A small firm that builds space hardware to order needs a propellant tank rack for a customer's Mars spacecraft. The rack carries eight liquid hydrogen tanks and joins them to the ship's fuel main. Two are wanted a year, one to test and one to fly. Tanks are launched empty and fitted in opposite pairs.

The customer supplies the tanks, which are of aluminium. Each has, on the side facing the rack:
- a port at mid-length, flush with the shell, floating 6 mm each way, with a 52.2 mm centring cup and a 21.5 mm face seal round a 19.5 mm bore
- a tapered thrust pin, 18 x 45 mm, 423 mm forward of the port
- straps that need M6 fixings, reached from outside.

The next module bolts to either end with sixteen M6 on a 76 mm circle, a 62 mm pilot bore and a 4 mm dowel. It takes a 20 mm f8 feed spigot, a 6 mm vent spigot and an M8 four-pin plug for 28 V and RS-485.

Seating a tank must connect it, and removing it must close the line, without tools or power. Each tank is switched separately. Loss of supply shuts every feed, and one electrical fault must still leave opposite tanks usable. The rack works in vacuum near 293 K, with fuel at 20 K.

| Need | Target or limit |
|---|---|
| Full tank | 760 mm diameter, 2,000 mm long, 70 kg |
| Ground test, held by both ends | 1 g across or along the rack |
| Space with tanks fitted | 3,100 mm circle |
| Rack length | 1,300 mm |
| Rack mass | 120 kg |
| Pressure | 6 bar working, 8 bar at most in the main, 16 bar in a shut branch |
| Heat into a connected tank | 1 W |
| Supply | 28 V, 120 W |
| Strap pull at each fixing | 1,700 N |
| Build cost | about €150,000 |

# The design

**What the tanks do to the rack**

A full tank weighs about 700 N. Two supports take 350 N each when the rack lies on its side. At 1 g along the rack, the whole 700 N arrives at the thrust pin. Cooling to 20 K shortens a tank by about 0.42 %, so only one support may grip it.

**Eight tanks in a 3,100 mm circle**

I would like hand room between the tanks. A 150 mm gap puts their axes at 455 / sin 22.5° = 1,189 mm and needs a 3,138 mm circle, which is too much. So the supports touch each other and the axes lie at 1,018 mm. The tanks then fill 2,796 mm. Nobody can reach a port, so the couplings must work by themselves.

**Two stars on a spine**

The thrust pins put the forward support 423 mm from the ports. A second one 423 mm aft shares the weight equally.

A scalloped plate for each support looks cheap. Its root beside a 160 mm hub is 66 mm wide for each tank. With 6 mm plate, 385 N·m there gives nearly 1,000 MPa. At 24 mm that falls to 61 MPa, but the plate would weigh about 100 kg a star before lightening holes. Stars of separate spokes win.

Each spoke is a 50 x 4 mm tube of aluminium 6061-T6. With 700 N at 525 mm from its inner end it bends about 3 mm. A 40 x 4 mm tube would bend 6.6 mm, beyond the port's 6 mm float. The tube's weakest section is just past the inner plug, where the bore is 42.8 mm: 328 N·m / 5,680 mm³ = 58 MPa. The hollow plug itself is a little worse, at 362 N·m / 5,170 mm³ = 70 MPa. Steel tubes of this size would add 24 kg and break the mass limit. Carbon would save about 5 kg that I don't need, and the cost aim rules it out.

One M16 screw holds each spoke's stem to the hub. At 70 kN of preload the 46 mm foot, round its 28 mm pilot hole, opens at 70,000 x (46² + 28²) / (8 x 46) = 550 N·m. The load is 388 N·m.

The spine is 90 mm tube in two halves. The tanks bend it by 2,800 N x 163 mm = 456 N·m. If all of the rack's own mass hung midway the total would still be under 770 N·m, or 15 MPa. Its 12.5 mm wall is there to take the M6 end screws.

**Gripping one end, sliding at the other**

Each cradle is a 6 mm rolled band with two ribs. The forward pads are silicone; the aft ones are laminate and let the tank slide by 846 x 0.42 % = 3.6 mm. The thrust pin enters a stainless socket pressed into the forward shoe, so thrust goes straight into the spoke. Thrust bends the port aft while cooling draws it forward, so the two don't add.

Neighbouring cradles are screwed together at their tips. A wedge behind each joint carries the strap's M6. Its four M4 screws take about 425 N each, mostly in shear.

**A coupling that nobody can reach**

A powered coupling would add eight drives in the cold. Instead, a bronze head stands 18 mm proud of the cradle floors. The seating tank pushes it back over a fixed button, which opens the line.

The spring has 14 coils of 2.5 mm wire on a 17.5 mm mean diameter, which gives 4.5 N/mm. It pushes with 150 N shut and 232 N open, against an estimated 50 N of seal drag. The tank's seal is at 21.5 mm and the head's tail is 21.92 mm, so 6 bar adds only 9 N to the head's push. With no pressure in the line, seating a tank takes about 280 N. Pressure in the open coupling also pushes the tank away, so the straps must hold 232 + 0.6 x 377 = 458 N at 6 bar, and 835 N at 16 bar.

Two sprung PTFE seals run on the tail. A ring between them collects any leak, and two small conduits drain it outside the housing. Two more conduits carry the sensor leads.

**Keeping 20 K away from 293 K**

Each line's cold pipe runs inside a load-bearing jacket. A stainless jacket of 32 x 2.5 mm and 371 mm would conduct about 1.7 W (10 W/m·K over 273 K). Phenolic laminate at 0.5 W/m·K passes 0.09 W, so it wins. Laminate also carries the manifold and the feed ports. Insulation tape covers the pipes and valves. It also covers each jacket with its conduits, because radiation onto a bare jacket and head may add 2 W. The head must stay bare to slide, so a fixed laminate guard carries the tape 6 mm past the coupling body, round the head's cone.

The core is welded stainless 316 from coupling to feed port, with no sliding seal that could leak into the housing. A bellows in each line takes 1.3 mm of shrinkage.

**Eight valves in the middle**

Valves at the tanks would put coils and power cables at the far ends of the lines. I group them round one manifold, where eight equal lines meet. They are bought, normally closed 8 mm cryogenic valves; developing one for 16 a year would not fit the cost aim. Spring and drag need 30 N and the coil gives 40 N.

All eight pull in with 112 W, then hold with 1.3 W each. Two boards serve four alternate lines each, which are two opposite pairs, so losing one board leaves a balanced set.

A shut line relieves into the manifold at 8 bar over it. The manifold's two relief valves are fully open at 8 bar, so a line sees 16 bar at most. Its 16 x 0.5 mm pipe then carries 1.6 x 7.5 / 0.5 = 24 MPa.

**Making two a year**

At this volume I avoid moulds and castings. Hubs, flanges, stems and coupling pieces are turned from bar or tube, then drilled or milled. Bands and ribs are cut by laser and rolled. Bulkheads and covers are cut by laser and milled. The jigs set angles that matter, such as the spine's screw holes, drilled after welding. Running surfaces for the hydrogen seals are ground and lapped. Bellows, valves, sensors, seals and connectors are bought.

**Cables, assembly and service**

A 4 mm harness runs inside each spine half beside the insulated feed pipe. It is laid in before the spine goes on, with slack to draw its socket out at the end.

The lines are insulated and put in their jackets first, and the jackets are taped in their turn. The core is then welded together, cold-shocked, helium tested and wrapped. Bulkheads close round it and the plugs go in. Spine halves, covers and stars follow, then the end flanges and caps.

For service, a threaded bell is unscrewed and the cover slides back along the spine, which exposes every plug of that side's board. With a tank off, the button, head and tail seals come out from outside.

**Check against the brief**

- Tanks: met; eight seats of 380 mm radius, pin sockets 423 mm forward of the ports, and 52 mm heads for the 52.2 mm cups.
- 1 g ground test: spokes, foot joints and spine pass by calculation, with at most 70 MPa against a yield of about 240 MPa, and 388 N·m against the foot's 550 N·m. Bonded joints, cradle bands and the housing's screwed joints are to be load tested.
- Circle with tanks: met, 2,796 mm.
- Length: met, 1,180 mm with caps against 1,300 mm.
- Mass: estimated at 106 kg against 120 kg, to be weighed.
- Pressure: the relief settings give 8 and 16 bar, with nothing to spare; whether the reliefs pass the boil-off at those pressures must be worked out before release; to be proof tested. A proof test at 1.5 times takes a line to 24 bar, so the transducers read to 25 bar; a range of 16 would end 8 bar short.
- Heat: missed. Conduction along the line and the insulated core give about 0.7 W. The jacket's tape adds 2.6 W/m² x 0.065 m² = 0.17 W, at the rate of the core's tape. The last 10 mm of the head stay bare and add about 0.07 W, at an emissivity of 0.1. That makes 0.94 W with the valve shut and eight tanks sharing the core's 3.4 W, a thin margin that is to be measured. A coil holding its valve open adds 1.3 W, and fewer tanks take larger shares; unless outflow carries that heat away, the limit is missed. The customer must say whether such states occur; if so, the coils must change, and so must the core's mounts, port sleeves and insulation, since tape lets in only 0.6 W of the 3.4 W. The supports come on top: with the shell at 20 K, each aluminium spoke can pass 110 W/m·K x 0.000578 m² x 273 K / 0.507 m = 34 W. The lines are dry during the coast, but that doesn't help the supports. Thermal breaks in the 1.5 mm pads won't do: at 0.5 W/m·K over 273 K, the 0.06 W left under the limit already passes through less than 1 mm² of contact. So the customer must confirm that the tank's seats and thrust pin stay near 293 K, or the supports must be designed anew, which may cost stiffness and so some of the port's float; the model below still has the present supports.
- Vacuum: housing and spine are vented; outgassing of silicone, plastics and adhesives isn't shown and needs a test.
- Supply: 112 W of coils and 1 W of logic make about 113 W before converter losses. The margin is thin and is to be measured.
- Next module's face: met; screw circle, pilot, dowel, spigots and M8 socket have the given sizes.
- Connecting and closing: springs close coupling and valve without tools or power; to be tested at 20 K.
- One electrical fault: each tank has its own valve and driver, and a lost board leaves two opposite pairs; to be tested.
- Strap pull: 1,700 N is 85 MPa in the M6 screw; the wedge is to be pull tested. A straight key reaches the screw from outside, through the 19 mm or more between tanks.
- Cost: not costed; to be priced against the €150,000 before release. Aluminium spokes, bought valves and the absence of moulds serve it.

The other weak spots are the valve's 10 N force margin and the spoke's 3 mm of bend, which uses half the port's float.

design.py (build123d, millimetres) builds the pieces and their assembly, and ends with product, the parts list, where each made piece names the folder of its shop programs. Its other words: bodies: what moves as one, the first standing still; joins: how the copies of a body hold; joints: a tree, each at 0 in the pose drawn; stops: copies that meet at the end of a range; springs: their two ends; cables: drawn only; order: each copy with the way it comes from, and how far; show: about six seconds of the product at work; stands: false if it is held, hung or bolted down; mounted: what a wall, door or bench holds; part_of: the larger machine; carries: the load of its use; yearly: how many are made in a year; spec: the ratings, loads, sizes and flows of such a product; drives: what moves each axis. Part 1 of 3:

FILE: design.py
"""Propellant tank rack of a Mars spacecraft: two stars of eight cradles on a spine, and eight valved feed lines between them."""

from math import cos, dist, radians, sin, sqrt, tan

from build123d import *


# ---------------------------------------------------------------- layout
TANKS = 8
STEP = 360 / TANKS
STAR_X = 423  # each star from the middle
SPINE_END = 590

# ---------------------------------------------------------------- cradles
SEAT_R = 380  # the tank's radius
CRADLE_W = 100
HALF_WRAP = 76
PAD_T, BAND_T, RIB_T = 1.5, 6, 2
BAND_R = SEAT_R + PAD_T
BACK_R = BAND_R + BAND_T
CRADLE_R = BACK_R + RIB_T
TANK_AXIS = CRADLE_R / sin(radians(STEP / 2))  # neighbours touch rib to rib
TOUCH = 90 - STEP / 2  # where they touch, from the cradle's floor
RIB_W, RIB_X = 19, 30.5
PAD_SLOTS, PAD_PITCH = 25, 6.14  # pitch in degrees
SLOT_W, SLOT_L = 2.5, 94  # a bridge is left at each edge
GRAIN_LINES, GRAIN_PITCH, GRAIN_W, GRAIN_DEPTH = 17, 5.5, 0.6, 0.3  # along the pad's face
TIP_T = 4
TIP_H = CRADLE_R - SEAT_R
NOTCH_W, NOTCH_ANGLE = 12, 1.5
TENON_W, TENON_T, TENON_L = 11.7, 5.6, 9
TENON_Y = (PAD_T - RIB_T) / 2 - 0.05
TIP_SCREW_SINK = 1
TIP_SCREWS = [(RIB_X, TOUCH), (-RIB_X, -TOUCH)]  # the neighbours' screws come in at the two other corners
TOUCH_R = CRADLE_R / tan(radians(STEP / 2))
ANCHOR_W, ANCHOR_FROM, ANCHOR_TO = 41, 33, 56  # a wedge between the backs of two tips, from where they touch
ANCHOR_THREAD = 12  # M6, for the yoke of the tanks' straps; a straight key reaches it between two seated tanks
ANCHOR_ANGLE, ANCHOR_X = 74.3, (-16, 8)  # two M4 from each band, under its pad
ANCHOR_SCREWS = [(end * x, end * ANCHOR_ANGLE) for end in (-1, 1) for x in ANCHOR_X]

# ---------------------------------------------------------------- spokes
SPOKE_D, SPOKE_WALL = 50, 4
SPOKE_FROM, SPOKE_TO = 105, 612
SPOKE_SEAT_D, SPOKE_SEAT = 42.8, 58  # bored in each end
BOND, RAW_BOND = 0.2, 0.4  # play of a bonded seat: machined, and on the tube as drawn
PLUG_D = SPOKE_SEAT_D - BOND
EARTH_COIL, EARTH_ROOT_D, EARTH_GROOVE_W, EARTH_Z = 1.6, 40, 2, 5  # a contact spring at each plug's tip, ahead of the glue, presses 0.2 into the spoke's bare seat
SOCKET_D, SOCKET_L = 58, 58
STEM_SEAT = 76  # from the spine's axis
STEM_FOOT_D, STEM_TOP_D = 46, 52
STEM_NECK = SPOKE_FROM - STEM_SEAT
STEM_PLUG, STEM_BORE, STEM_FLOOR = 56, 32, 37
STEM_SCREW, STEM_WASHER_D, STEM_WASHER_T = 16, 30, 3  # at 70 kN the foot stays shut to 550 N m; a full tank at 1 g along the spine gives 390
PILOT_D, PILOT_L = 28, 6
SHOE_D, SHOE_H = 56, 19.5
SHOE_PLUG, SHOE_BORE, SHOE_FLOOR = 35, 34, 5
SHOE_ACCESS = 19  # a long key reaches the stem's screw through it
SHOE_AXIS = TANK_AXIS - SPOKE_TO
SHOE_SADDLE = 2 * RIB_X - RIB_W - 0.4
SHOE_SCREWS = [(x, y) for x in (-14.5, 14.5) for y in (-17, 17)]
SHOE_SCREW_SINK, SHOE_THREAD = 0.2, 13
THRUST_D, THRUST_PRESS, THRUST_Z, THRUST_L = 28, 0.04, 6, 19  # the ring in the floor of a gripping cradle; its seat
THRUST_BORE, THRUST_MOUTH, THRUST_CONE = 18, 26, 7  # it leads in the tank's thrust pin, 18 f8
THRUST_HOLE = THRUST_D + 1

# ---------------------------------------------------------------- star hubs: bolted between the spine and an end flange, under the collars
SPINE_D, SPINE_WALL = 90, 12.5
SPINE_BORE = SPINE_D - 2 * SPINE_WALL
SPINE_SEAT_D = 89  # turned on each end of the tube
HUB_D, HUB_HALF, HUB_CROWN = 160, 45, 38
SEAT_D = STEM_FOOT_D + 1
FINE = 1.5  # pitch of the large threads
HUB_THREAD, HUB_THREAD_L = 120, 12
HUB_WEB, HUB_BORE, HUB_RECESS = 25, 62, 3  # the spine ends on the web; the end flange stands in the recess
RELIEF = 4
SPINE_BOLTS, SPINE_CIRCLE, SPINE_THREAD = 8, 77, 17  # M6, through the web into the spine's wall
SPINE_BOLT_Z, SPINE_BOLT_ROOM = 35.5, 11
FOOT_BOLTS, FOOT_CIRCLE, FOOT_THREAD, FOOT_T = 12, 104, 17, 10  # M6, through the end flange's foot into the hub
PIN_D, PIN_TIGHT, PIN_SLIP = 6, 5.98, 6.02  # dowels, and their reamed holes
PIN_L, PIN_Z, PIN_DEPTH = 40, 13, 14  # one dowel clocks spine, hub and end flange
COLLAR_D, COLLAR_TOP_D, COLLAR_L, COLLAR_LAND = 156, 94, 37, 4
COLLAR_BORE = SPINE_D + 1
COLLAR_ROOM_D, COLLAR_ROOM, COLLAR_HOLLOW = 117, 17.5, 30  # over the screws' heads
COLLAR_FLUTES, COLLAR_FLUTE_D = 36, 6
COLLAR_FLUTE_DEPTHS = (1.4, 0.6)  # at the base, at the top
HOOK_D, HOOK_Z, COLLAR_HOOK, BELL_HOOK = 8.2, 6, 12, 4.5  # two holes each for a pin of 8: a spanner DIN 1810 B 155-165 on the collars, a hinged one on the bells

# ---------------------------------------------------------------- middle housing
RIM = 200  # axis to each flat
PANEL_W, PANEL_T = 80, 15
PANEL_SKIN, PANEL_CHANNEL, PANEL_GAP = 5, 56, 0.2  # the gaps vent the housing
PANEL_PLAY, PANEL_LEAD_IN = 0.2, 1.5  # between the bulkheads
MITRE = tan(radians(STEP / 2))
PANEL_HALF = RIM * MITRE - PANEL_GAP
PANEL_GROOVES, GROOVE_PITCH, GROOVE_D, GROOVE_DEPTH = 12, 6, 2.5, 0.5
PANEL_SCREW_Y = 50
BULKHEAD_X, BULKHEAD_T, BULKHEAD_RIM = PANEL_W / 2, 8, RIM + 1
BULKHEAD_BORE = 90
WINDOW_FROM, WINDOW_TO, WINDOW_WEB, WINDOW_CORNER = 100, 174, 16, 10
CABLE_WAY_FROM, CABLE_WAY_TO, CABLE_WAY_W, CABLE_WAY_DEPTH = 114, 178, 28, 4  # over the two webs beside the board
FACE_X = BULKHEAD_X + BULKHEAD_T
COVER_RIM, COVER_T, COVER_EDGE = 197.5, 8, 1
COVER_SKIN, COVER_LIP, COVER_BOSS_D, COVER_CORNER = 3, 10, 164, 10
DOWEL_D, DOWEL_HOLE, DOWEL_L, DOWEL_R, DOWEL_DEPTH = 4, 3.98, 12, 75, 5
PILLAR_D, PILLAR_R, PILLAR_SPIGOT_D, PILLAR_SPIGOT, PILLAR_THREAD = 16, 60, 12, 7, 16
FLANGE_D, FLANGE_T, FLANGE_SPIGOT = 136, 16, 3.5
FLANGE_NECK_D, FLANGE_NECK, FLANGE_BORE = 102, 14, 80
FLANGE_PIN_L = 20  # it clocks the spine to the bulkhead
COVER_BORE = FLANGE_D + 0.5
BELL_X, BELL_D, BELL_L = FACE_X + COVER_T, 148, 94
BELL_SKIRT, BELL_BLEND, BELL_SHOULDER, BELL_TAPER = 8, 50, 32, 15  # length, radius, two angles
BELL_FLUTES, BELL_FLUTE_DEPTH, BELL_RUN_OUT = 48, 0.9, 8
BELL_THREAD_L = 9
FLUTE_D = 4

# ---------------------------------------------------------------- spine ends
CAP_T, CAP_PLUG, CAP_WALL, CAP_PLAY = 4, 10, 4, 0.3
CAP_SEAL_Z, CAP_GROOVE_D, CAP_GROOVE_W = -5, 59.4, 2
CAP_NOTCH_D, CAP_NOTCH = 12, 2  # two, under the rim, to lift it by
SPINE_FROM, SPINE_TO = FACE_X + FLANGE_T, SPINE_END - CAP_T
SPINE_L = STAR_X + HUB_WEB - SPINE_FROM
END_L, END_SPIGOT = SPINE_TO - STAR_X - HUB_HALF, HUB_RECESS - 0.5
END_PILOT, END_DEPTH, END_FLOOR, END_HOLE = 62, 28, 8, 42
END_BOLTS, END_CIRCLE, END_THREAD = 16, 76, 14  # M6, for the next module
END_FLOOR_X = SPINE_TO - END_DEPTH
END_SOCKET_R, END_SOCKET_ROOM, END_VENT_ROOM = 22, 16, 10
PLATE_D, PLATE_BORE, PLATE_T, PLATE_SCREW_R = END_PILOT - 0.1, 25.1, 4, 26  # it carries the port's sleeve, the vent and the socket
PLATE_PIN_ANGLE, PLATE_PIN_HOLE, PLATE_VENT_HOLE = 240, 4.02, 6.3
SOCKET_HOLE, SOCKET_HOLE_FLATS, SOCKET_HOLE_CORNER = 10.2, 9.25, 1.25  # its two flats hold the socket's key within 1 degree

# ---------------------------------------------------------------- manifold and main pipes
MANIFOLD_R, MANIFOLD_HALF = 42, 16
MANIFOLD_BOSS_D, MANIFOLD_BOSS, MANIFOLD_END = 30, 21, 36
NECK_D, NECK_SEAT, NECK_PLAY, WAY_D = 16, 5, 0.1, 8  # each valve's neck is welded into a socket
TAPPING_D, TAPPING_STUD, TAPPING_TAP = 8, 7, 9  # M8 x 1, for transducers and relief valves
TAPPING_R, TAPPING_CORE, VENT_ANGLE, GAUGE_ANGLE = 24, 14, 90, 270  # two in each face, into a valve's way
RELIEF_D, RELIEF_FLATS, RELIEF_HEX, RELIEF_L, RELIEF_WAY, RELIEF_SEAT = 12, 11, (38, 45), 53, 4, (14, 17)
VENT_D, VENT_WALL, VENT_STAB = 6, 0.5, 16  # it ends in a plain stab, 6 f8, for the vehicle's vent line
VENT_FROM = MANIFOLD_HALF + RELIEF_L
VENT_L = END_FLOOR_X + VENT_STAB - VENT_FROM
LUG_ANGLE, LUG_R, LUG_THREAD, LUG_OUTER_R = 180, 30, 6.5, 88  # M3: the earth strap's ends on manifold and bulkhead
LUG_D, LUG_HOLE, LUG_T, LUG_L, LUG_BARREL_D, LUG_BARREL = 5.7, 3.2, 0.75, 9, 3.3, 4.8
PIPE_D, PIPE_WALL = 25, 1.5
PIPE_BORE = PIPE_D - 2 * PIPE_WALL
PORT_D, PORT_L, PORT_TIP_D, PORT_TAPER = 20, 24, 18.4, 3  # a plain stab, 20 f8 as for a rod seal to ISO 5597, lapped
PORT_COLLAR_D, PORT_COLLAR, PORT_BACK, PORT_BORE = 27, 5, 85, 15
PORT_THREAD, PORT_THREAD_L, PORT_RELIEF_D, PORT_RELIEF = 22, 12, 20.4, 2  # M22 x 1
BREAK_D, BREAK_BORE, BREAK_L, BREAK_SEAT, BREAK_COLLAR_D, BREAK_COLLAR = 25, 21, 70, 8, 28, 3  # the laminate sleeve that holds the cold port off the plate
CLIP_GROOVE_W, CLIP_T, CLIP_WIDE, CLIP_HOLE = 1.3, 1.2, 4, 2
TAIL_CLIP, PORT_CLIP = (21, 2.8, 4.2, 3.6), (23.9, 3, 4.4, 4.2)  # DIN 471, 22 and 25: groove, width, lugs, gap
BELLOWS_D, BELLOWS_L, BELLOWS_FOLDS, BELLOWS_PITCH = 32, 40, 5, 5
BELLOWS_X = END_FLOOR_X - PORT_BACK - BELLOWS_L
MOUNT_HUB_D, MOUNT_D, MOUNT_T, MOUNT_SPIGOT, MOUNT_RECESS_D = 33, 100, 3, 3.5, 82
MOUNT_L = BULKHEAD_X - MANIFOLD_HALF
MOUNT_HOLE_R, MOUNT_HOLE = 28.5, 22  # four: for harness, relief valve, earth screw and transducer; they throttle the heat too
HARNESS_D, HARNESS_R, HARNESS_LOOP_R = 4, 28, 23
GUIDE_X, GUIDE_D, GUIDE_T, GUIDE_BORE, GUIDE_NOTCH, GUIDE_NOTCH_R = 360, SPINE_BORE - 1.5, 8, PIPE_D + 0.3, 16, 28.5
BLANKET_T, BLANKET_PLAY, BLANKET_SLOT, BLANKET_SHORT = 3, 0.2, 14.5, 20  # multilayer insulation, wound loosely round all that is cold; its first turn is stuck on

# ---------------------------------------------------------------- lines
# The cold way is welded from the coupling body to the feed ports; a bellows takes each line's 1.3 mm of shrinkage.
# Heat into one tank from a rack at 293 K, without the supports: jacket 0.1 W, conduits 0.1, line blanket 0.06, jacket blanket 0.17,
# the head's bare rim 0.07, and an eighth of the core's 3.4 W (mounts 1.4,
# port sleeves 0.8, blankets 0.6, leads and vents 0.6). That is 0.9 W, or 0.18 kg a day, while the line is wet; in the coast the tank's own valve is shut.
ROOT_D, ROOT_TOP_D, ROOT_H = 54, 46, 14
LINE_FLUTES, LINE_FLUTE_DEPTH = 20, 0.8
ROOT_FLUTE_START = 0  # a rib stands over each conduit's seat
ROOT_BOSS_D, ROOT_BOSS, ROOT_BORE = 28, 4.5, 24
ROOT_NOSE, ROOT_SCREW_R, ROOT_THREAD = 16, 19, 8.5
DRAIN_W, DRAIN_H = 3, 1.5  # each drain's mouth under the root
LEAD_IN_D, LEAD_IN = 20.5, 2.5  # on what enters a seal
SLEEVE_D, SLEEVE_L = 50, 35
JACKET_D, JACKET_WALL = 32, 2.5  # laminate: it is the line's thermal break
JACKET_FROM, JACKET_TO = RIM + ROOT_H, 585
JACKET_L = JACKET_TO - JACKET_FROM
JACKET_SEAT_D, JACKET_END_D = 27.6, 31.6  # bored for the root's nose, turned for the sleeve
JACKET_THREAD, JACKET_TAP, JACKET_PILOT_D, JACKET_PILOT = 28, 17, 29, 3.5  # M28 x 1: the cold end is screwed to the body
SLIP = 0.1  # play of a conduit in its seat
NOSE_D = JACKET_SEAT_D - BOND
LINE_D, LINE_WALL = 16, 0.5
LINE_BELLOWS_D, LINE_BELLOWS_L, LINE_BELLOWS_FOLDS, LINE_BELLOWS_PITCH = 21, 42, 5, 4
LINE_BLANKET_D, LINE_BLANKET_TOP_D = 23, 25.5
CONDUIT_R, CONDUIT_D, CONDUIT_BORE = 20, 5, 4.6
CONDUIT_FOOT, CONDUIT_SEAT = 5, 3  # in the root, in the coupling body
BEADS, BEAD_D, BEAD_L, BEAD_PITCH = 15, 7.4, 15, 22
CONDUIT_L = CONDUIT_FOOT + JACKET_L + CONDUIT_SEAT
CONDUIT_XY = CONDUIT_R * sin(radians(45))
LEAD_WAYS = [(CONDUIT_XY, CONDUIT_XY), (CONDUIT_XY, -CONDUIT_XY)]  # for the sensors' leads
DRAIN_WAYS = [(-x, y) for x, y in LEAD_WAYS]
DRAIN_ANGLES = (135, 225)
WAY_HOLE, LEAD_D, LEAD_HOLE = 4.1, 2, 2.6
GROMMET_D, GROMMET_COLLAR_D, GROMMET_COLLAR = 4.8, 6.5, 1

# ---------------------------------------------------------------- the couplings' open glands
SEAL_D, SLIDE = 22, 0.08
CUP_D, CUP_L, CUP_LIP, CUP_FLARE, CUP_ROOM = 26, 3, 0.5, 0.4, 0.3  # sprung PTFE seal: its lips flare into bore and shaft, with room in front of them
CUP_FLANGE_D, CUP_FLANGE = 29.3, 0.5  # clamped, so that it can't shrink off its bore
CUP_RECESS_D, CUP_RECESS = 29.5, 0.4  # round it the rings bear metal on metal, so the gland keeps its preload when cold
CUP_MOUTH_D, CUP_LEAD = 26.8, 0.9  # a lead-in of 24 degrees, wider than the free lip
GLAND_THREAD, GLAND_PITCH, GLAND_TAP, GLAND_BORE = 32, 1, 7, 31
GLAND_L, GLAND_NOSE, GLAND_SINK, GLAND_SLOT_W, GLAND_SLOT = 5.5, 1.5, 1.8, 3, 1.5  # sunk to clear the head's circlip
GLAND_DEPTH = GLAND_SINK + GLAND_L  # from the mouth to the first seal's heel
LANTERN_D, LANTERN_L, LANTERN_BORE, LANTERN_WAIST_D, LANTERN_WAIST, LANTERN_Z, LANTERN_HOLE = GLAND_BORE - 0.1, 6, 22.6, 29.5, 1.6, 1.6, 1.2
PELLET_D, PELLET_L, PELLET_POCKET, PELLET_PRESS = 2, 1.8, 2, 0.04  # a PCTFE pellet stands in the grooves of each of the coupling's threads, and locks it
ROD_PELLET, STEADY_PELLET, GLAND_PELLET = 6, 4.7, 3.5  # from the shoulder or nose

# ---------------------------------------------------------------- couplings
HEAD_FROM, HEAD_L, HEAD_BASE_D, HEAD_D = 620, 36, 39, 52
STROKE = 18  # the head stands so far above the cradle floors
LAND_D, LAND_SINK = 28, 0.3  # the lapped land for the tank's face seal, which seals on 21.5: just inside the tail, so the open head is balanced
FACE_Z = HEAD_L - LAND_SINK
TAIL_L, TAIL_BORE = 75, 16  # guided over 55 and more, so a load on the rim can't jam it
MOUTH_D, THROAT_D, THROAT_Z = 17, 12.5, 19.5
TARGET_D, TARGET_BORE, TARGET_T = 46, 22.3, 1.5  # the washer that stops the head and works the switch; it floats on a circlip
BUTTON_D, BUTTON_T = MOUTH_D - 0.2, 2  # it lies inside the tank's seal
BUTTON_LEAD = 1.2  # a cone under its rim centres it in the mouth as the head returns
BUTTON_L, BUTTON_FOOT_D, BUTTON_FLATS, BUTTON_STUD, BUTTON_THREAD, BUTTON_CORE = 12.5, 15.5, 13, 8, 9.5, 11
SPANNER_W = 6
DISC_D, DISC_T, DISC_BORE, DISC_EDGE = 15, 3, 9, 0.5  # the seat is smaller than the tail, so pressure holds the shut head shut
DISC_Z = FACE_Z - BUTTON_L  # in the head
HEAD_SEAT = DISC_Z + DISC_EDGE - (DISC_D - THROAT_D) / 2  # where its cone of 90 degrees begins
STEADY_D, STEADY_L, STEADY_FLATS = TAIL_BORE - 0.2, 45, 10  # the button's guide stays in the head's bore; the flow passes its flats
STEADY_NECK_D, STEADY_NECK, STEADY_NECK_FLATS, STEADY_RIM = 11, 25, 7, 1  # with the head pushed back, a spanner holds these flats against the button
BODY_L = 37
GUARD_L, GUARD_LAP, GUARD_WALL = 24, 18, 1  # it holds the jacket's blanket off the moving head, and ends 10 under the tank
GUARD_D, GUARD_FROM = SLEEVE_D + BOND + 2 * GUARD_WALL, JACKET_TO + BODY_L - GUARD_LAP
RECESS_D, RECESS_Z = 47, HEAD_FROM - STROKE - JACKET_TO
BODY_SEALS = (RECESS_Z - GLAND_DEPTH - LANTERN_L, RECESS_Z - GLAND_DEPTH)  # their heels
GALLERY_D, GALLERY_OFF, GALLERY_Z, GALLERY_W = 25, 7, 4.5, 2  # a pocket from the lantern ring to each drain, clear of the sensors
BODY_PILOT, BODY_RELIEF, BODY_RELIEF_D, BODY_LAP = 3, 2, 26.5, 15  # in the jacket
BODY_WAIST_D, BODY_REAMED, BODY_ROOM_D, BODY_STUB, BODY_STUB_BORE = 25, -60, 21.5, 10, 14
SPRING_D, SPRING_WIRE, SPRING_COILS, SPRING_FITTED, SPRING_FREE = 20, 2.5, 14, 68, 101  # 150 N shut and 232 N open, against 50 N of seal drag; 6 bar add 9 N
SPIDER_Z = HEAD_FROM - TAIL_L - SPRING_FITTED - JACKET_TO
SPIDER_T, SPIDER_HOLES, SPIDER_HOLE_D, SPIDER_R = 10, 8, 3, 5.4
BODY_END = SPIDER_Z - SPIDER_T - BODY_STUB
ROD_D, ROD_THREAD, ROD_END, ROD_RELIEF_D, ROD_RELIEF, ROD_TAP = 8, 6, 10, 4.5, 2, 11.5
ROD_L = HEAD_FROM + DISC_Z - STEADY_L - JACKET_TO - SPIDER_Z
LINE_TO = JACKET_TO + BODY_END - LINE_BELLOWS_L

# ---------------------------------------------------------------- valves, sensors and boards
VALVE_L, VALVE_COIL_D, VALVE_COIL, VALVE_BOSS_D, VALVE_BOSS = 132, 38, (30, 100), 28, 121
VALVE_SEAT, VALVE_LIFT, VALVE_ROOM_D, VALVE_ROOM = 83, 3, 20, (72, 92)
POPPET_D, POPPET_L = 10, 45  # a tube that seals on its own outside diameter, so pressure neither opens nor shuts it
VALVE_LEAD, VALVE_GLAND_D = (0, -25, 88), 8  # the welding jig turns it sideways, clear of the boards
GAUGE_Z, GAUGE_SEAT, GAUGE_SPOT_D = 111, 11.5, 15  # the transducer's tapping, on the tank's side of the seat
LINE_FROM = MANIFOLD_R + VALVE_L
BLANKET_JOINT = RIM - PANEL_T  # the valve's blanket meets the line's
GAUGE_L, PROBE_D, PROBE_L, PROBE_SINK = 28, 4, 9, 0.5
BOARD_FROM, BOARD_TO, BOARD_LAP, BOARD_CORNER, BOARD_T = 89, 184, 6, 5, 2  # it stands behind a window, clear of the rim panel, its sockets toward the cover
POSTS, POST_HOLE, POST_L, POST_FLATS = [(r, side * y) for r, y in ((94.5, 22), (179.5, 55)) for side in (-1, 1)], 3.2, 12, 5.5
BOARD_X = BULKHEAD_X - POST_L
PLUG_PITCH, HEADER_END, HEADER_W, HEADER_H, HEADER_FLOOR = 2, 3.05, 6, 5.6, 2.2  # Harwin Datamate L-Tek, two rows, with latches
PLUG_END, PLUG_W, PLUG_MATED, LATCH_T, LATCH_W, LATCH_BARB = 1.2, 4, 9.8, 0.5, 2, 0.35
VALVE_PINS, SENSOR_PINS, SUPPLY_PINS, GAUGE_PINS = 4, 8, 6, 4
VALVE_SOCKET_R, SENSOR_SOCKET_R, SUPPLY_SOCKET_R, GAUGE_SOCKET_R = 140, 159, 108, 123
BRANCH_Y = [-26, 26, 42, -42]  # where each of a half's lines is plugged in
SADDLE_R, SADDLE_ROOM, SADDLE_H, SADDLE_W, SADDLE_WALL, SADDLE_FOOT, SADDLE_SCREW = 151, 16, 17, 7, 1.5, 3, 15
SADDLE_ANGLES = (-STEP / 2, 2.5 * STEP)

# ---------------------------------------------------------------- M8 panel socket
SHELL_D, SHELL_BORE, SHELL_FRONT, SHELL_BACK = 10, 8, 8, 7  # IEC 61076-2-104: M10 x 0.75 in the panel; it takes a push-in plug
SHELL_FLANGE_D, SHELL_FLANGE_T, SHELL_FLATS = 13, 2, 9.2  # the keyway lies along the flats
INSERT_D, PLUG_ROOM, KEYWAY_W = 5.4, 7, 0.9
CONTACTS, CONTACT_R, CONTACT_PIN_D, SOLDER_CUP = 4, 1.75, 1, 3
NUT_FLATS, NUT_Z, NUT_T = 12, 2, 2.5

# ---------------------------------------------------------------- screw holes
PITCH = {3: 0.5, 4: 0.7, 5: 0.8, 6: 1, 16: 2}
CORE = {3: 2.5, 4: 3.3, 5: 4.2, 6: 5, 16: 14}
CLEAR = {3: 3.4, 4: 4.5, 5: 5.5, 6: 6.6, 16: 17.5}
SUNK = 2.24  # head of ISO 10642, in diameters
FIT = 0.05  # play of a pilot
UP = (Align.CENTER, Align.CENTER, Align.MIN)
DOWN = (Align.CENTER, Align.CENTER, Align.MAX)


def groove(d, root_d, z, width):
    """The corners of a groove about z, as they follow with rising z."""
    return [(d, z - width / 2), (root_d, z - width / 2), (root_d, z + width / 2), (d, z + width / 2)]


def both_ends(half):
    """A profile and its mirror image about z = 0."""
    return [(d, -z, *edge) for d, z, *edge in reversed(half)] + half


def seal_seat(face):
    """The corners of a sprung seal's seat under a face at that z, with rising z: bore, lead-in, recess for the flange."""
    recess = face - CUP_RECESS
    return [(CUP_D, face - CUP_L - CUP_ROOM), (CUP_D, recess - CUP_LEAD), (CUP_MOUTH_D, recess), (CUP_RECESS_D, recess), (CUP_RECESS_D, face)]


def stud(z, length):
    """The corners of an M6 stud with its relief, from a shoulder at z."""
    return [(ROD_RELIEF_D, z), (ROD_RELIEF_D, z + ROD_RELIEF), (ROD_THREAD, z + ROD_RELIEF), (ROD_THREAD, z + length, 0.7)]


# ---------------------------------------------------------------- turned profiles: outside and inside, each as (diameter, z, chamfer) with rising z
SOCKET = ([(SOCKET_D, 0, 0.5), (SOCKET_D, SOCKET_L, 0.5)],
          [(SPOKE_D + RAW_BOND, 0, 0.3), (SPOKE_D + RAW_BOND, SOCKET_L, 0.5)])
SPOKE_HALF = (SPOKE_TO - SPOKE_FROM) / 2
SPOKE = (both_ends([(SPOKE_D, SPOKE_HALF)]),
         both_ends([(SPOKE_D - 2 * SPOKE_WALL, SPOKE_HALF - SPOKE_SEAT), (SPOKE_SEAT_D, SPOKE_HALF - SPOKE_SEAT), (SPOKE_SEAT_D, SPOKE_HALF, 0.5)]))
STEM = ([(PILOT_D - FIT, 1 - PILOT_L, 0.5), (PILOT_D - FIT, 0), (STEM_FOOT_D, 0), (STEM_TOP_D, STEM_NECK), (PLUG_D, STEM_NECK),
         *groove(PLUG_D, EARTH_ROOT_D, STEM_NECK + STEM_PLUG - EARTH_Z, EARTH_GROOVE_W), (PLUG_D, STEM_NECK + STEM_PLUG, 1)],
        [(CLEAR[STEM_SCREW], 1 - PILOT_L), (CLEAR[STEM_SCREW], STEM_FLOOR), (STEM_BORE, STEM_FLOOR), (STEM_BORE, STEM_NECK + STEM_PLUG)])
SHOE = ([(PLUG_D, -SHOE_PLUG, 1), *groove(PLUG_D, EARTH_ROOT_D, EARTH_Z - SHOE_PLUG, EARTH_GROOVE_W), (PLUG_D, 0), (SHOE_D, 0, 0.5), (SHOE_D, SHOE_H)],
        [(SHOE_BORE, -SHOE_PLUG), (SHOE_BORE, -SHOE_FLOOR), (SHOE_ACCESS, -SHOE_FLOOR), (SHOE_ACCESS, THRUST_Z), (THRUST_D, THRUST_Z), (THRUST_D, SHOE_H)])
THRUST = ([(THRUST_D + THRUST_PRESS, 0, 1), (THRUST_D + THRUST_PRESS, THRUST_L)],
          [(THRUST_BORE, 0), (THRUST_BORE, THRUST_L - THRUST_CONE), (THRUST_MOUTH, THRUST_L)])
HUB_END = -HUB_HALF - HUB_THREAD_L
HUB = ([(HUB_THREAD, HUB_END, 1), (HUB_THREAD, -HUB_HALF - RELIEF), (HUB_THREAD - 2 * FINE, -HUB_HALF - RELIEF), (HUB_THREAD - 2 * FINE, -HUB_HALF), *both_ends([(HUB_D, HUB_CROWN), (COLLAR_D, HUB_HALF)])],
       [(SPINE_SEAT_D, HUB_END, 1), (SPINE_SEAT_D, HUB_WEB), (HUB_BORE, HUB_WEB), (HUB_BORE, HUB_HALF - HUB_RECESS), (SPINE_D, HUB_HALF - HUB_RECESS), (SPINE_D, HUB_HALF, 0.5)])
COLLAR = ([(COLLAR_D, 0), (COLLAR_D, COLLAR_LAND), (COLLAR_TOP_D, COLLAR_L)],
          [(HUB_THREAD, 0, 0.3), *groove(HUB_THREAD, HUB_THREAD + 1, HUB_THREAD_L + 1, RELIEF)[:3], (COLLAR_ROOM_D, HUB_THREAD_L + 1 + RELIEF / 2),
           (COLLAR_ROOM_D, COLLAR_ROOM), (COLLAR_BORE, COLLAR_HOLLOW), (COLLAR_BORE, COLLAR_L)])
SPINE_SEATS = (FLANGE_NECK + 1, SPINE_L + HUB_END - HUB_WEB - 1)  # where the first ends and the second begins
SPINE = ([(SPINE_SEAT_D - FIT, 0, 1), (SPINE_SEAT_D - FIT, SPINE_SEATS[0]), (SPINE_D, SPINE_SEATS[0]), (SPINE_D, SPINE_SEATS[1]), (SPINE_SEAT_D - FIT, SPINE_SEATS[1]), (SPINE_SEAT_D - FIT, SPINE_L, 1)],
         [(SPINE_BORE, 0, 1), (SPINE_BORE, SPINE_L)])
FLANGE = ([(BULKHEAD_BORE - FIT, -FLANGE_SPIGOT, 0.5), (BULKHEAD_BORE - FIT, 0), (FLANGE_D, 0, 1), (FLANGE_D, FLANGE_T, 1), (FLANGE_NECK_D, FLANGE_T), (FLANGE_NECK_D, FLANGE_T + FLANGE_NECK, 0.5)],
          [(FLANGE_BORE, -FLANGE_SPIGOT, 1), (FLANGE_BORE, FLANGE_T), (SPINE_SEAT_D, FLANGE_T), (SPINE_SEAT_D, FLANGE_T + FLANGE_NECK, 0.5)])
BELL_INSIDE = [(FLANGE_D, 0), *groove(FLANGE_D, FLANGE_D + 1, BELL_THREAD_L + RELIEF / 2, RELIEF)[:3], (FLANGE_D - 4, BELL_THREAD_L + RELIEF), (FLANGE_D - 4, 18), (112, 42), (COLLAR_BORE, 82), (COLLAR_BORE, BELL_L)]
END_FLANGE = ([(SPINE_D - 2 * FIT, -END_L - END_SPIGOT, 0.5), (SPINE_D - 2 * FIT, -END_L), (HUB_THREAD, -END_L, 1), (HUB_THREAD, FOOT_T - END_L, 1), (SPINE_D, FOOT_T - END_L), (SPINE_D, 0, 0.3)],
              [(HUB_BORE, -END_L - END_SPIGOT, 0.5), (HUB_BORE, -END_DEPTH - END_FLOOR), (END_HOLE, -END_DEPTH - END_FLOOR), (END_HOLE, -END_DEPTH), (END_PILOT, -END_DEPTH), (END_PILOT, 0, 0.8)])
END_CAP = ([(END_PILOT - CAP_PLAY, -CAP_PLUG, 1), *groove(END_PILOT - CAP_PLAY, CAP_GROOVE_D, CAP_SEAL_Z, CAP_GROOVE_W), (END_PILOT - CAP_PLAY, 0), (SPINE_D, 0, 0.6), (SPINE_D, CAP_T, 0.4)],
           [(END_PILOT - 2 * CAP_WALL, -CAP_PLUG), (END_PILOT - 2 * CAP_WALL, -1), (0, -1), (0, CAP_T)])
PILLAR = (both_ends([(PILLAR_D, BULKHEAD_X, 0.3), (PILLAR_SPIGOT_D - FIT, BULKHEAD_X), (PILLAR_SPIGOT_D - FIT, BULKHEAD_X + PILLAR_SPIGOT, 0.5)]),
          both_ends([(0, BULKHEAD_X + PILLAR_SPIGOT)]))
MANIFOLD = (both_ends([(2 * MANIFOLD_R + 10, MANIFOLD_HALF), (MANIFOLD_BOSS_D - FIT, MANIFOLD_HALF), (MANIFOLD_BOSS_D - FIT, MANIFOLD_BOSS, 0.5), (PIPE_D, MANIFOLD_BOSS), (PIPE_D, MANIFOLD_END)]),
            both_ends([(PIPE_BORE, MANIFOLD_END)]))
MOUNT = ([(MOUNT_HUB_D, 0, 0.5), (MOUNT_HUB_D, MOUNT_L - MOUNT_T), (MOUNT_D, MOUNT_L - MOUNT_T, 0.5), (MOUNT_D, MOUNT_L), (BULKHEAD_BORE - 2 * FIT, MOUNT_L), (BULKHEAD_BORE - 2 * FIT, MOUNT_L + MOUNT_SPIGOT, 0.5)],
         [(MANIFOLD_BOSS_D, 0, 0.3), (MANIFOLD_BOSS_D, MOUNT_L), (MOUNT_RECESS_D, MOUNT_L), (MOUNT_RECESS_D, MOUNT_L + MOUNT_SPIGOT)])
PORT = ([(PIPE_D, -PORT_BACK), (PIPE_D, -BREAK_L - PORT_COLLAR), (PORT_COLLAR_D, -BREAK_L - PORT_COLLAR), (PORT_COLLAR_D, -BREAK_L, 0.3), *groove(PORT_THREAD, PORT_RELIEF_D, PORT_RELIEF / 2 - BREAK_L, PORT_RELIEF)[1:],
         (PORT_THREAD, PORT_THREAD_L - BREAK_L - 1), (PORT_D, PORT_THREAD_L - BREAK_L), (PORT_D, PORT_L - PORT_TAPER), (PORT_TIP_D, PORT_L)],
        [(PIPE_BORE, -PORT_BACK), (PIPE_BORE, 4 - PORT_BACK), (PORT_BORE, 10 - PORT_BACK), (PORT_BORE, PORT_L)])
BREAK_TAP = PORT_THREAD_L + 2 - BREAK_L
BREAK = ([(BREAK_D, -BREAK_L, 0.3), (BREAK_D, -BREAK_COLLAR), (BREAK_COLLAR_D, -BREAK_COLLAR), (BREAK_COLLAR_D, 0, 0.3), (BREAK_D, 0),
          *groove(BREAK_D, PORT_CLIP[0], PLATE_T + CLIP_GROOVE_W / 2, CLIP_GROOVE_W), (BREAK_D, BREAK_SEAT, 0.5)],
         [(PORT_THREAD, -BREAK_L), (PORT_THREAD, BREAK_TAP), (BREAK_BORE, BREAK_TAP), (BREAK_BORE, BREAK_SEAT)])
PLATE = ([(PLATE_D, 0, 0.5), (PLATE_D, PLATE_T)],
         [(PLATE_BORE, 0, 0.5), (PLATE_BORE, PLATE_T)])
ROOT = ([(ROOT_BOSS_D - FIT, -ROOT_BOSS, 0.5), (ROOT_BOSS_D - FIT, 0), (ROOT_D, 0), (ROOT_TOP_D, ROOT_H), (NOSE_D, ROOT_H), (NOSE_D, ROOT_H + ROOT_NOSE, 0.5)],
        [(ROOT_BORE, -ROOT_BOSS), (ROOT_BORE, ROOT_H + ROOT_NOSE)])
SLEEVE = ([(SLEEVE_D, 0, 0.5), (SLEEVE_D, SLEEVE_L, 0.5)],
          [(JACKET_END_D + BOND, 0, 0.3), (JACKET_END_D + BOND, SLEEVE_L, 0.3)])
JACKET_BORE = JACKET_D - 2 * JACKET_WALL
JACKET = ([(JACKET_END_D, 0), (JACKET_END_D, SLEEVE_L), (JACKET_D, SLEEVE_L + 1.5), (JACKET_D, JACKET_L)],
          [(JACKET_SEAT_D, 0, 0.3), (JACKET_SEAT_D, ROOT_NOSE + 1), (JACKET_BORE, ROOT_NOSE + 2), (JACKET_BORE, JACKET_L - JACKET_TAP), (JACKET_THREAD, JACKET_L - JACKET_TAP),
           (JACKET_THREAD, JACKET_L - JACKET_PILOT), (JACKET_PILOT_D, JACKET_L - JACKET_PILOT), (JACKET_PILOT_D, JACKET_L, 0.3)])
GLAND = ([(GLAND_BORE - FIT, 0, 0.2), (GLAND_BORE - FIT, GLAND_NOSE), (GLAND_THREAD, GLAND_NOSE + 0.5), (GLAND_THREAD, GLAND_L, 0.5)],
         [(SEAL_D, 0), (SEAL_D, GLAND_L, 0.8)])
LANTERN_SEAT, BODY_SEAT = seal_seat(LANTERN_L), seal_seat(BODY_SEALS[0])
LANTERN = ([(LANTERN_D, 0), *groove(LANTERN_D, LANTERN_WAIST_D, LANTERN_Z, LANTERN_WAIST), (LANTERN_D, LANTERN_L)],
           [(LANTERN_BORE, 0), (LANTERN_BORE, LANTERN_SEAT[0][1]), *LANTERN_SEAT])
BODY = ([(LINE_D, BODY_END), (LINE_D, BODY_END + BODY_STUB), (BODY_WAIST_D, BODY_END + BODY_STUB, 1), (BODY_WAIST_D, -BODY_LAP), (JACKET_THREAD, -BODY_LAP, 0.7),
         *groove(JACKET_THREAD, BODY_RELIEF_D, -BODY_PILOT - BODY_RELIEF / 2, BODY_RELIEF)[:3], (JACKET_PILOT_D - FIT, -BODY_PILOT), (JACKET_PILOT_D - FIT, 0), (SLEEVE_D, 0, 0.5), (SLEEVE_D, BODY_L, 0.3)],
        [(BODY_STUB_BORE, BODY_END), (BODY_STUB_BORE, SPIDER_Z - SPIDER_T), (ROD_THREAD, SPIDER_Z - SPIDER_T), (ROD_THREAD, SPIDER_Z), (BODY_ROOM_D, SPIDER_Z), (BODY_ROOM_D, BODY_REAMED), (SEAL_D, BODY_REAMED),
         (SEAL_D, BODY_SEAT[0][1], 0.3), *BODY_SEAT, (GLAND_BORE, BODY_SEALS[0]), (GLAND_BORE, RECESS_Z - GLAND_TAP), (GLAND_THREAD, RECESS_Z - GLAND_TAP), (GLAND_THREAD, RECESS_Z), (RECESS_D, RECESS_Z), (RECESS_D, BODY_L)])
TAIL_D = SEAL_D - SLIDE
HEAD = ([(LEAD_IN_D, -TAIL_L), (TAIL_D, LEAD_IN - TAIL_L), *groove(TAIL_D, TAIL_CLIP[0], -CLIP_GROOVE_W / 2, CLIP_GROOVE_W), (TAIL_D, TARGET_T), (HEAD_BASE_D, TARGET_T), (HEAD_D, HEAD_L - 1), (HEAD_D, HEAD_L, 0.3)],
        [(TAIL_BORE, -TAIL_L), (TAIL_BORE, THROAT_Z), (THROAT_D, THROAT_Z), (THROAT_D, HEAD_SEAT), (MOUTH_D, HEAD_SEAT + (MOUTH_D - THROAT_D) / 2), (MOUTH_D, FACE_Z), (LAND_D, FACE_Z), (LAND_D + 2 * LAND_SINK, HEAD_L)])
BUTTON_SHOULDER = DISC_T - BUTTON_L  # its spigot tightens on the guide, metal on metal; the spring presses the disc against this shoulder
BUTTON = ([(DISC_BORE - FIT, -BUTTON_L, 0.3), (DISC_BORE - FIT, BUTTON_SHOULDER), (BUTTON_FOOT_D, BUTTON_SHOULDER), (BUTTON_FOOT_D, -BUTTON_T), (BUTTON_D, BUTTON_LEAD - BUTTON_T), (BUTTON_D, 0, 0.3)],
          [(ROD_THREAD, -BUTTON_L), (ROD_THREAD, BUTTON_THREAD - BUTTON_L), (CORE[ROD_THREAD], BUTTON_THREAD - BUTTON_L), (CORE[ROD_THREAD], BUTTON_CORE - BUTTON_L), (0, BUTTON_CORE - BUTTON_L), (0, 0)])
DISC = ([(DISC_D, 0, DISC_EDGE), (DISC_D, DISC_T)],
        [(DISC_BORE, 0), (DISC_BORE, DISC_T)])
STEADY = ([(STEADY_D, -STEADY_L, 0.5), (STEADY_D, -STEADY_NECK, 0.8), (STEADY_NECK_D, -STEADY_NECK), (STEADY_NECK_D, 0), *stud(0, BUTTON_STUD)],
          [(0, -STEADY_L), (0, BUTTON_STUD)])
ROD = (both_ends([(ROD_D, ROD_L / 2), *stud(ROD_L / 2, ROD_END)]),
       both_ends([(0, ROD_L / 2 + ROD_END)]))


def chamfered(profile):
    """Outside and inside as (radius, z), with their chamfers cut."""
    outside, inside = profile
    loop = [((d / 2, z), edge) for d, z, *edge in outside + inside[::-1]]
    corners = []
    for k, (at, edge) in enumerate(loop):
        beside = (loop[k - 1][0], loop[(k + 1) % len(loop)][0])
        corners.append([tuple(a + (b - a) * edge[0] / dist(at, to) for a, b in zip(at, to)) for to in beside] if edge else [at])
    return sum(corners[:len(outside)], []), sum(corners[len(outside):], [])[::-1]


def half_section(profile):
    outside, inside = chamfered(profile)
    return Plane.XZ * Face(Wire.make_polygon(outside + inside[::-1]))


def polar(radius, angle):
    return radius * cos(radians(angle)), radius * sin(radians(angle))


def ring_of(radius, count, start=0):
    return [polar(radius, start + 360 * k / count) for k in range(count)]


def octagon(flat):
    """The corners of the eight-sided outline with a flat toward each line."""
    return ring_of(flat / cos(radians(STEP / 2)), TANKS, STEP / 2)


def sector(inner, outer, inset):
    """The corners of an eighth of the octagon between two flats, narrowed by inset on each side."""
    return [(r, side * (r * MITRE - inset)) for r, side in ((inner, -1), (outer, -1), (outer, 1), (inner, 1))]


def drilled_depth(size, thread):
    return thread + 3 * PITCH[size]


def blind_thread(size, thread):
    """A tapped hole from z = 0 down, with its deeper core hole."""
    core, depth = CORE[size] / 2, drilled_depth(size, thread)
    outline = [(0, 0), (size / 2, 0), (size / 2, -thread), (core, -thread), (core, -depth), (0, -depth - 0.6 * core)]
    return Solid.revolve(Plane.XZ * Face(Wire.make_polygon(outline)), 360, Axis.Z)


def sunk_hole(size, depth):
    """The hole for an ISO 10642 screw with its head's face at z = 0."""
    head, shank = SUNK * size / 2, CLEAR[size] / 2
    outline = [(0, 2), (head + 2, 2), (shank, shank - head), (shank, -depth), (0, -depth)]
    return Solid.revolve(Plane.XZ * Face(Wire.make_polygon(outline)), 360, Axis.Z)


def cone_flute(low, high, ball, depths, beyond):
    """The middle line (radius, z) of a flute in the cone from low to high, with its depth at both, drawn on past each end."""
    length = dist(low, high)
    along = [(b - a) / length for a, b in zip(low, high)]
    return [(r + along[1] * (ball / 2 - depth) + along[0] * more, z - along[0] * (ball / 2 - depth) + along[1] * more)
            for (r, z), depth, more in zip((low, high), depths, (-beyond[0], beyond[1]))]


def flute(line, ball):
    start, end = (Vector(r, 0, z) for r, z in line)
    return Solid.make_cylinder(ball / 2, (end - start).length, Plane(start, z_dir=end - start))

def bell_line(off=0, leave=0):
    """The bell's outline, or a line that far off it: where the shoulder begins (at the slope leave), turns, meets the taper, and the top."""
    convex = (BELL_D / 2 - BELL_BLEND, BELL_SKIRT)
    concave = [c + v for c, v in zip(convex, polar(2 * BELL_BLEND, BELL_SHOULDER))]
    start, turn = ([c + v for c, v in zip(convex, polar(BELL_BLEND + off, angle))] for angle in (leave, BELL_SHOULDER))
    taper = [c - v for c, v in zip(concave, polar(BELL_BLEND - off, BELL_TAPER))]
    top = BELL_L + 2 * off
    return tuple(start), tuple(turn), tuple(taper), (taper[0] - (top - taper[1]) * tan(radians(BELL_TAPER)), top)


COLLAR_FLUTE = cone_flute((COLLAR_D / 2, COLLAR_LAND), (COLLAR_TOP_D / 2, COLLAR_L), COLLAR_FLUTE_D, COLLAR_FLUTE_DEPTHS, (1.3, 2))
ROOT_FLUTE = cone_flute((ROOT_D / 2, 0), (ROOT_TOP_D / 2, ROOT_H), FLUTE_D, (LINE_FLUTE_DEPTH, LINE_FLUTE_DEPTH), (1.5, 1.5))
HEAD_FLUTE = cone_flute((HEAD_BASE_D / 2, TARGET_T), (HEAD_D / 2, HEAD_L - 1), FLUTE_D, (1.1, -0.05), (1.5, 0))
BELL_FLUTE_OFF = FLUTE_D / 2 - BELL_FLUTE_DEPTH
BELL_FLUTE = bell_line(BELL_FLUTE_OFF, BELL_RUN_OUT)
BELL_FLUTE_END = (BELL_FLUTE[0][0] + 11 * tan(radians(BELL_RUN_OUT)), BELL_FLUTE[0][1] - 11)
PANEL_SCREWS = [(x, y) for k in range(TANKS) for side in (-1, 1) for x, y, _ in [Vector(RIM - PANEL_T / 2, side * PANEL_SCREW_Y).rotate(Axis.Z, k * STEP)]]
PILLARS = ring_of(PILLAR_R, TANKS, STEP / 2)
BULKHEAD_POSTS = [tuple(Vector(post).rotate(Axis.Z, STEP))[:2] for post in POSTS]
BULKHEAD_TAPS = [*(polar(SADDLE_R - SADDLE_SCREW, angle) for angle in SADDLE_ANGLES), polar(LUG_OUTER_R, LUG_ANGLE)]
CABLE_WAYS = (STEP / 2, 1.5 * STEP)
SPINE_SCREWS = ring_of(SPINE_CIRCLE / 2, SPINE_BOLTS, 180 / SPINE_BOLTS)
FOOT_SCREWS = ring_of(FOOT_CIRCLE / 2, FOOT_BOLTS)
PLATE_SCREWS = ring_of(PLATE_SCREW_R, 3, 60)
HUB_PIN, FLANGE_PIN = (SPINE_CIRCLE / 2, 0), (PILLAR_R, 0)
PLATE_PIN, VENT, MANIFOLD_GAUGE = polar(PLATE_SCREW_R, PLATE_PIN_ANGLE), polar(TAPPING_R, VENT_ANGLE), polar(TAPPING_R, GAUGE_ANGLE)
MANIFOLD_FACES = [Pos(0, 0, MANIFOLD_HALF), Rot(0, 0, STEP) * Rot(180, 0, 0) * Pos(0, 0, MANIFOLD_HALF)]
MOUNT_HOLES, GUIDE_NOTCHES = ring_of(MOUNT_HOLE_R, 4), ring_of(GUIDE_NOTCH_R, 4)
ROOT_SCREWS = ring_of(ROOT_SCREW_R, 4)
WINDOW = sector(WINDOW_FROM, WINDOW_TO, WINDOW_WEB / 2)
BOARD = sector(BOARD_FROM, BOARD_TO, WINDOW_WEB / 2 - BOARD_LAP)


# ---------------------------------------------------------------- cradle pieces: origin on the tank's axis, the floor toward -z
def strip_section(radius, thickness, width, angle, x=0):
    """The cross section of a rolled strip, that many degrees from the cradle's floor."""
    return Rot(angle, 0, 0) * Plane.XZ.location * Pos(x, -radius - thickness / 2) * Face.make_rect(width, thickness)


def on_band(x, angle, radius=BAND_R):
    return Rot(angle, 0, 0) * Pos(x, 0, -radius)


SHOE_SCREW_Z = -sqrt(BAND_R ** 2 - SHOE_SCREWS[0][1] ** 2) - SHOE_SCREW_SINK


def make_cradle_band():
    with BuildPart() as band:
        revolve(strip_section(BAND_R, BAND_T, CRADLE_W, -HALF_WRAP), Axis.X, 2 * HALF_WRAP)
        for x in (-RIB_X, RIB_X):
            for start in (-HALF_WRAP - NOTCH_ANGLE, HALF_WRAP - NOTCH_ANGLE):  # notches for the tip fittings
                revolve(strip_section(SEAT_R, TIP_H, NOTCH_W, start, x), Axis.X, 2 * NOTCH_ANGLE, mode=Mode.SUBTRACT)
        with Locations(*[(x, y, SHOE_SCREW_Z) for x, y in SHOE_SCREWS]):
            add(sunk_hole(5, BAND_T + 1), mode=Mode.SUBTRACT)
        with Locations(*[on_band(x, angle, BAND_R + TIP_SCREW_SINK) for x, angle in TIP_SCREWS + ANCHOR_SCREWS]):
            add(sunk_hole(4, BAND_T + 1), mode=Mode.SUBTRACT)
        with Locations(*[on_band(-x, angle) for x, angle in TIP_SCREWS]):
            Cylinder(4 / 2, 3 * BAND_T, mode=Mode.SUBTRACT)  # M4
        with Locations(on_band(0, 0)):
            Cylinder(THRUST_HOLE / 2, 3 * BAND_T, mode=Mode.SUBTRACT)
    return band.part


def make_cradle_rib():
    with BuildPart() as rib:
        revolve(strip_section(BACK_R, RIB_T, RIB_W, -HALF_WRAP), Axis.X, 2 * HALF_WRAP)
        with Locations(on_band(0, -TOUCH, BACK_R), on_band(0, TOUCH, BACK_R)):
            Cylinder(CLEAR[4] / 2, 3 * RIB_T, mode=Mode.SUBTRACT)
    return rib.part


def make_slide_pad():
    with BuildPart() as pad:
        with BuildSketch(Plane(Rot(-HALF_WRAP, 0, 0) * Plane.XZ.location)):
            with Locations((0, -SEAT_R)):
                Rectangle(CRADLE_W, PAD_T, align=(Align.CENTER, Align.MAX))
                with GridLocations(GRAIN_PITCH, 0, GRAIN_LINES, 1):
                    Polygon((-GRAIN_W / 2, 0), (0, -GRAIN_DEPTH), (GRAIN_W / 2, 0), align=None, mode=Mode.SUBTRACT)
        revolve(axis=Axis.X, revolution_arc=2 * HALF_WRAP)
        with Locations(*[on_band(0, (k - PAD_SLOTS // 2) * PAD_PITCH) for k in range(PAD_SLOTS)]):
            Box(SLOT_L, SLOT_W, 4 * PAD_T, mode=Mode.SUBTRACT)
    return pad.part


def make_grip_pad():
    with BuildPart() as pad:
        add(make_slide_pad())
        with Locations(on_band(0, 0)):
            Cylinder(THRUST_HOLE / 2, 4 * PAD_T, mode=Mode.SUBTRACT)
    return pad.part


def make_tip_fitting():
    """Origin on the face that meets the cradle's end; +y is toward the ribs."""
    with BuildPart() as tip:
        Box(CRADLE_W, TIP_H, TIP_T, align=DOWN)
        with Locations((-RIB_X, TENON_Y), (RIB_X, TENON_Y)):
            Box(TENON_W, TENON_T, TENON_L, align=UP)
    return tip.part


ANCHOR_HOLES = [Pos(0, -end * CRADLE_R) * Rot(end * STEP / 2, 0, 0) * on_band(end * x, end * ANCHOR_ANGLE, BACK_R) for end in (-1, 1) for x in ANCHOR_X]


def make_strap_anchor():
    """Origin where two cradles touch; z points away from the spine."""
    with BuildPart() as anchor:
        with BuildSketch(Plane.YZ):
            with Locations((0, ANCHOR_FROM)):
                Rectangle(2 * TIP_H, ANCHOR_TO - ANCHOR_FROM, align=(Align.CENTER, Align.MIN))
            with Locations((-CRADLE_R, 0), (CRADLE_R, 0)):  # the backs of the two bands
                Circle(BACK_R, mode=Mode.SUBTRACT)
        extrude(amount=ANCHOR_W / 2, both=True)
        with Locations(*ANCHOR_HOLES):
            Cylinder(4 / 2, 4 * BAND_T, mode=Mode.SUBTRACT)  # M4
        with Locations((0, 0, ANCHOR_TO)):
            add(blind_thread(6, ANCHOR_THREAD), mode=Mode.SUBTRACT)
    return anchor.part


# ---------------------------------------------------------------- spoke pieces: z points away from the spine
def tube(d, wall, length):
    with BuildPart() as piece:
        with BuildSketch():
            Circle(d / 2)
            Circle(d / 2 - wall, mode=Mode.SUBTRACT)
        extrude(amount=length)
    return piece.part


def turned(profile):
    with BuildPart() as piece:
        revolve(half_section(profile), Axis.Z)
    return piece.part


def make_spoke():
    return turned(SPOKE)


def make_socket_stem():
    return turned(STEM)


def make_socket_sleeve():
    return turned(SOCKET)


def make_spoke_shoe():
    with BuildPart() as shoe:
        revolve(half_section(SHOE), Axis.Z)
        with BuildSketch(Plane.YZ):  # saddle for the band
            with Locations((0, SHOE_AXIS)):
                Circle(BACK_R)
        extrude(amount=SHOE_D, both=True, mode=Mode.SUBTRACT)
        with Locations(*[(side * (SHOE_SADDLE + SHOE_D) / 2, 0, SHOE_AXIS - CRADLE_R) for side in (-1, 1)]):  # ledges for the ribs
            Box(SHOE_D, SHOE_D, SHOE_H, align=UP, mode=Mode.SUBTRACT)
        with Locations(*[(x, y, SHOE_H) for x, y in SHOE_SCREWS]):
            add(blind_thread(5, SHOE_THREAD), mode=Mode.SUBTRACT)
    return shoe.part


def make_thrust_socket():
    return turned(THRUST)


# ---------------------------------------------------------------- pieces on the spine: z along it, x toward a line
def radial(count, radius, z=0):
    """Places round the z axis, each with its own z pointing outward."""
    return [Rot(0, 0, 360 * k / count) * Pos(radius, 0, z) * Rot(0, 90, 0) for k in range(count)]


def make_star_hub():
    with BuildPart() as hub:
        revolve(half_section(HUB), Axis.Z)
        with Locations(*radial(TANKS, STEM_SEAT)):
            Cylinder(SEAT_D / 2, HUB_D / 2, align=UP, mode=Mode.SUBTRACT)
            Cylinder(PILOT_D / 2, PILOT_L, align=DOWN, mode=Mode.SUBTRACT)
            Cylinder(STEM_SCREW / 2, STEM_SEAT / 2, align=DOWN, mode=Mode.SUBTRACT)  # M16
        with Locations(*[(x, y, HUB_HALF) for x, y in SPINE_SCREWS]):
            CounterBoreHole(CLEAR[6] / 2, SPINE_BOLT_ROOM / 2, HUB_HALF - SPINE_BOLT_Z, HUB_HALF - HUB_WEB)
        with Locations(*[(x, y, HUB_HALF) for x, y in FOOT_SCREWS]):
            add(blind_thread(6, FOOT_THREAD), mode=Mode.SUBTRACT)
        with Locations((*HUB_PIN, HUB_WEB)):
            Cylinder(PIN_TIGHT / 2, HUB_HALF, align=UP, mode=Mode.SUBTRACT)
    return hub.part


def make_hub_collar():
    with BuildPart() as collar:
        revolve(half_section(COLLAR), Axis.Z)
        with PolarLocations(0, COLLAR_FLUTES, 180 / COLLAR_FLUTES):
            add(flute(COLLAR_FLUTE, COLLAR_FLUTE_D), mode=Mode.SUBTRACT)
        with Locations(*radial(2, COLLAR_D / 2, HOOK_Z)):
            Cylinder(HOOK_D / 2, COLLAR_HOOK, align=DOWN, mode=Mode.SUBTRACT)
    return collar.part


def make_spine_tube():
    """Its holes are drilled after welding, in line with the flange's dowel hole."""
    with BuildPart() as spine:
        revolve(half_section(SPINE), Axis.Z)
        with Locations(*[(x, y, SPINE_L) for x, y in SPINE_SCREWS]):
            add(blind_thread(6, SPINE_THREAD), mode=Mode.SUBTRACT)
        with Locations((*HUB_PIN, SPINE_L)):
            Cylinder(PIN_SLIP / 2, PIN_DEPTH, align=DOWN, mode=Mode.SUBTRACT)
    return spine.part


def make_spine_flange():
    with BuildPart() as flange:
        revolve(half_section(FLANGE), Axis.Z)
        with Locations(*PILLARS):
            Cylinder(CLEAR[6] / 2, FLANGE_T, align=UP, mode=Mode.SUBTRACT)
        with Locations(FLANGE_PIN):
            Cylinder(PIN_SLIP / 2, FLANGE_T, align=UP, mode=Mode.SUBTRACT)
    return flange.part
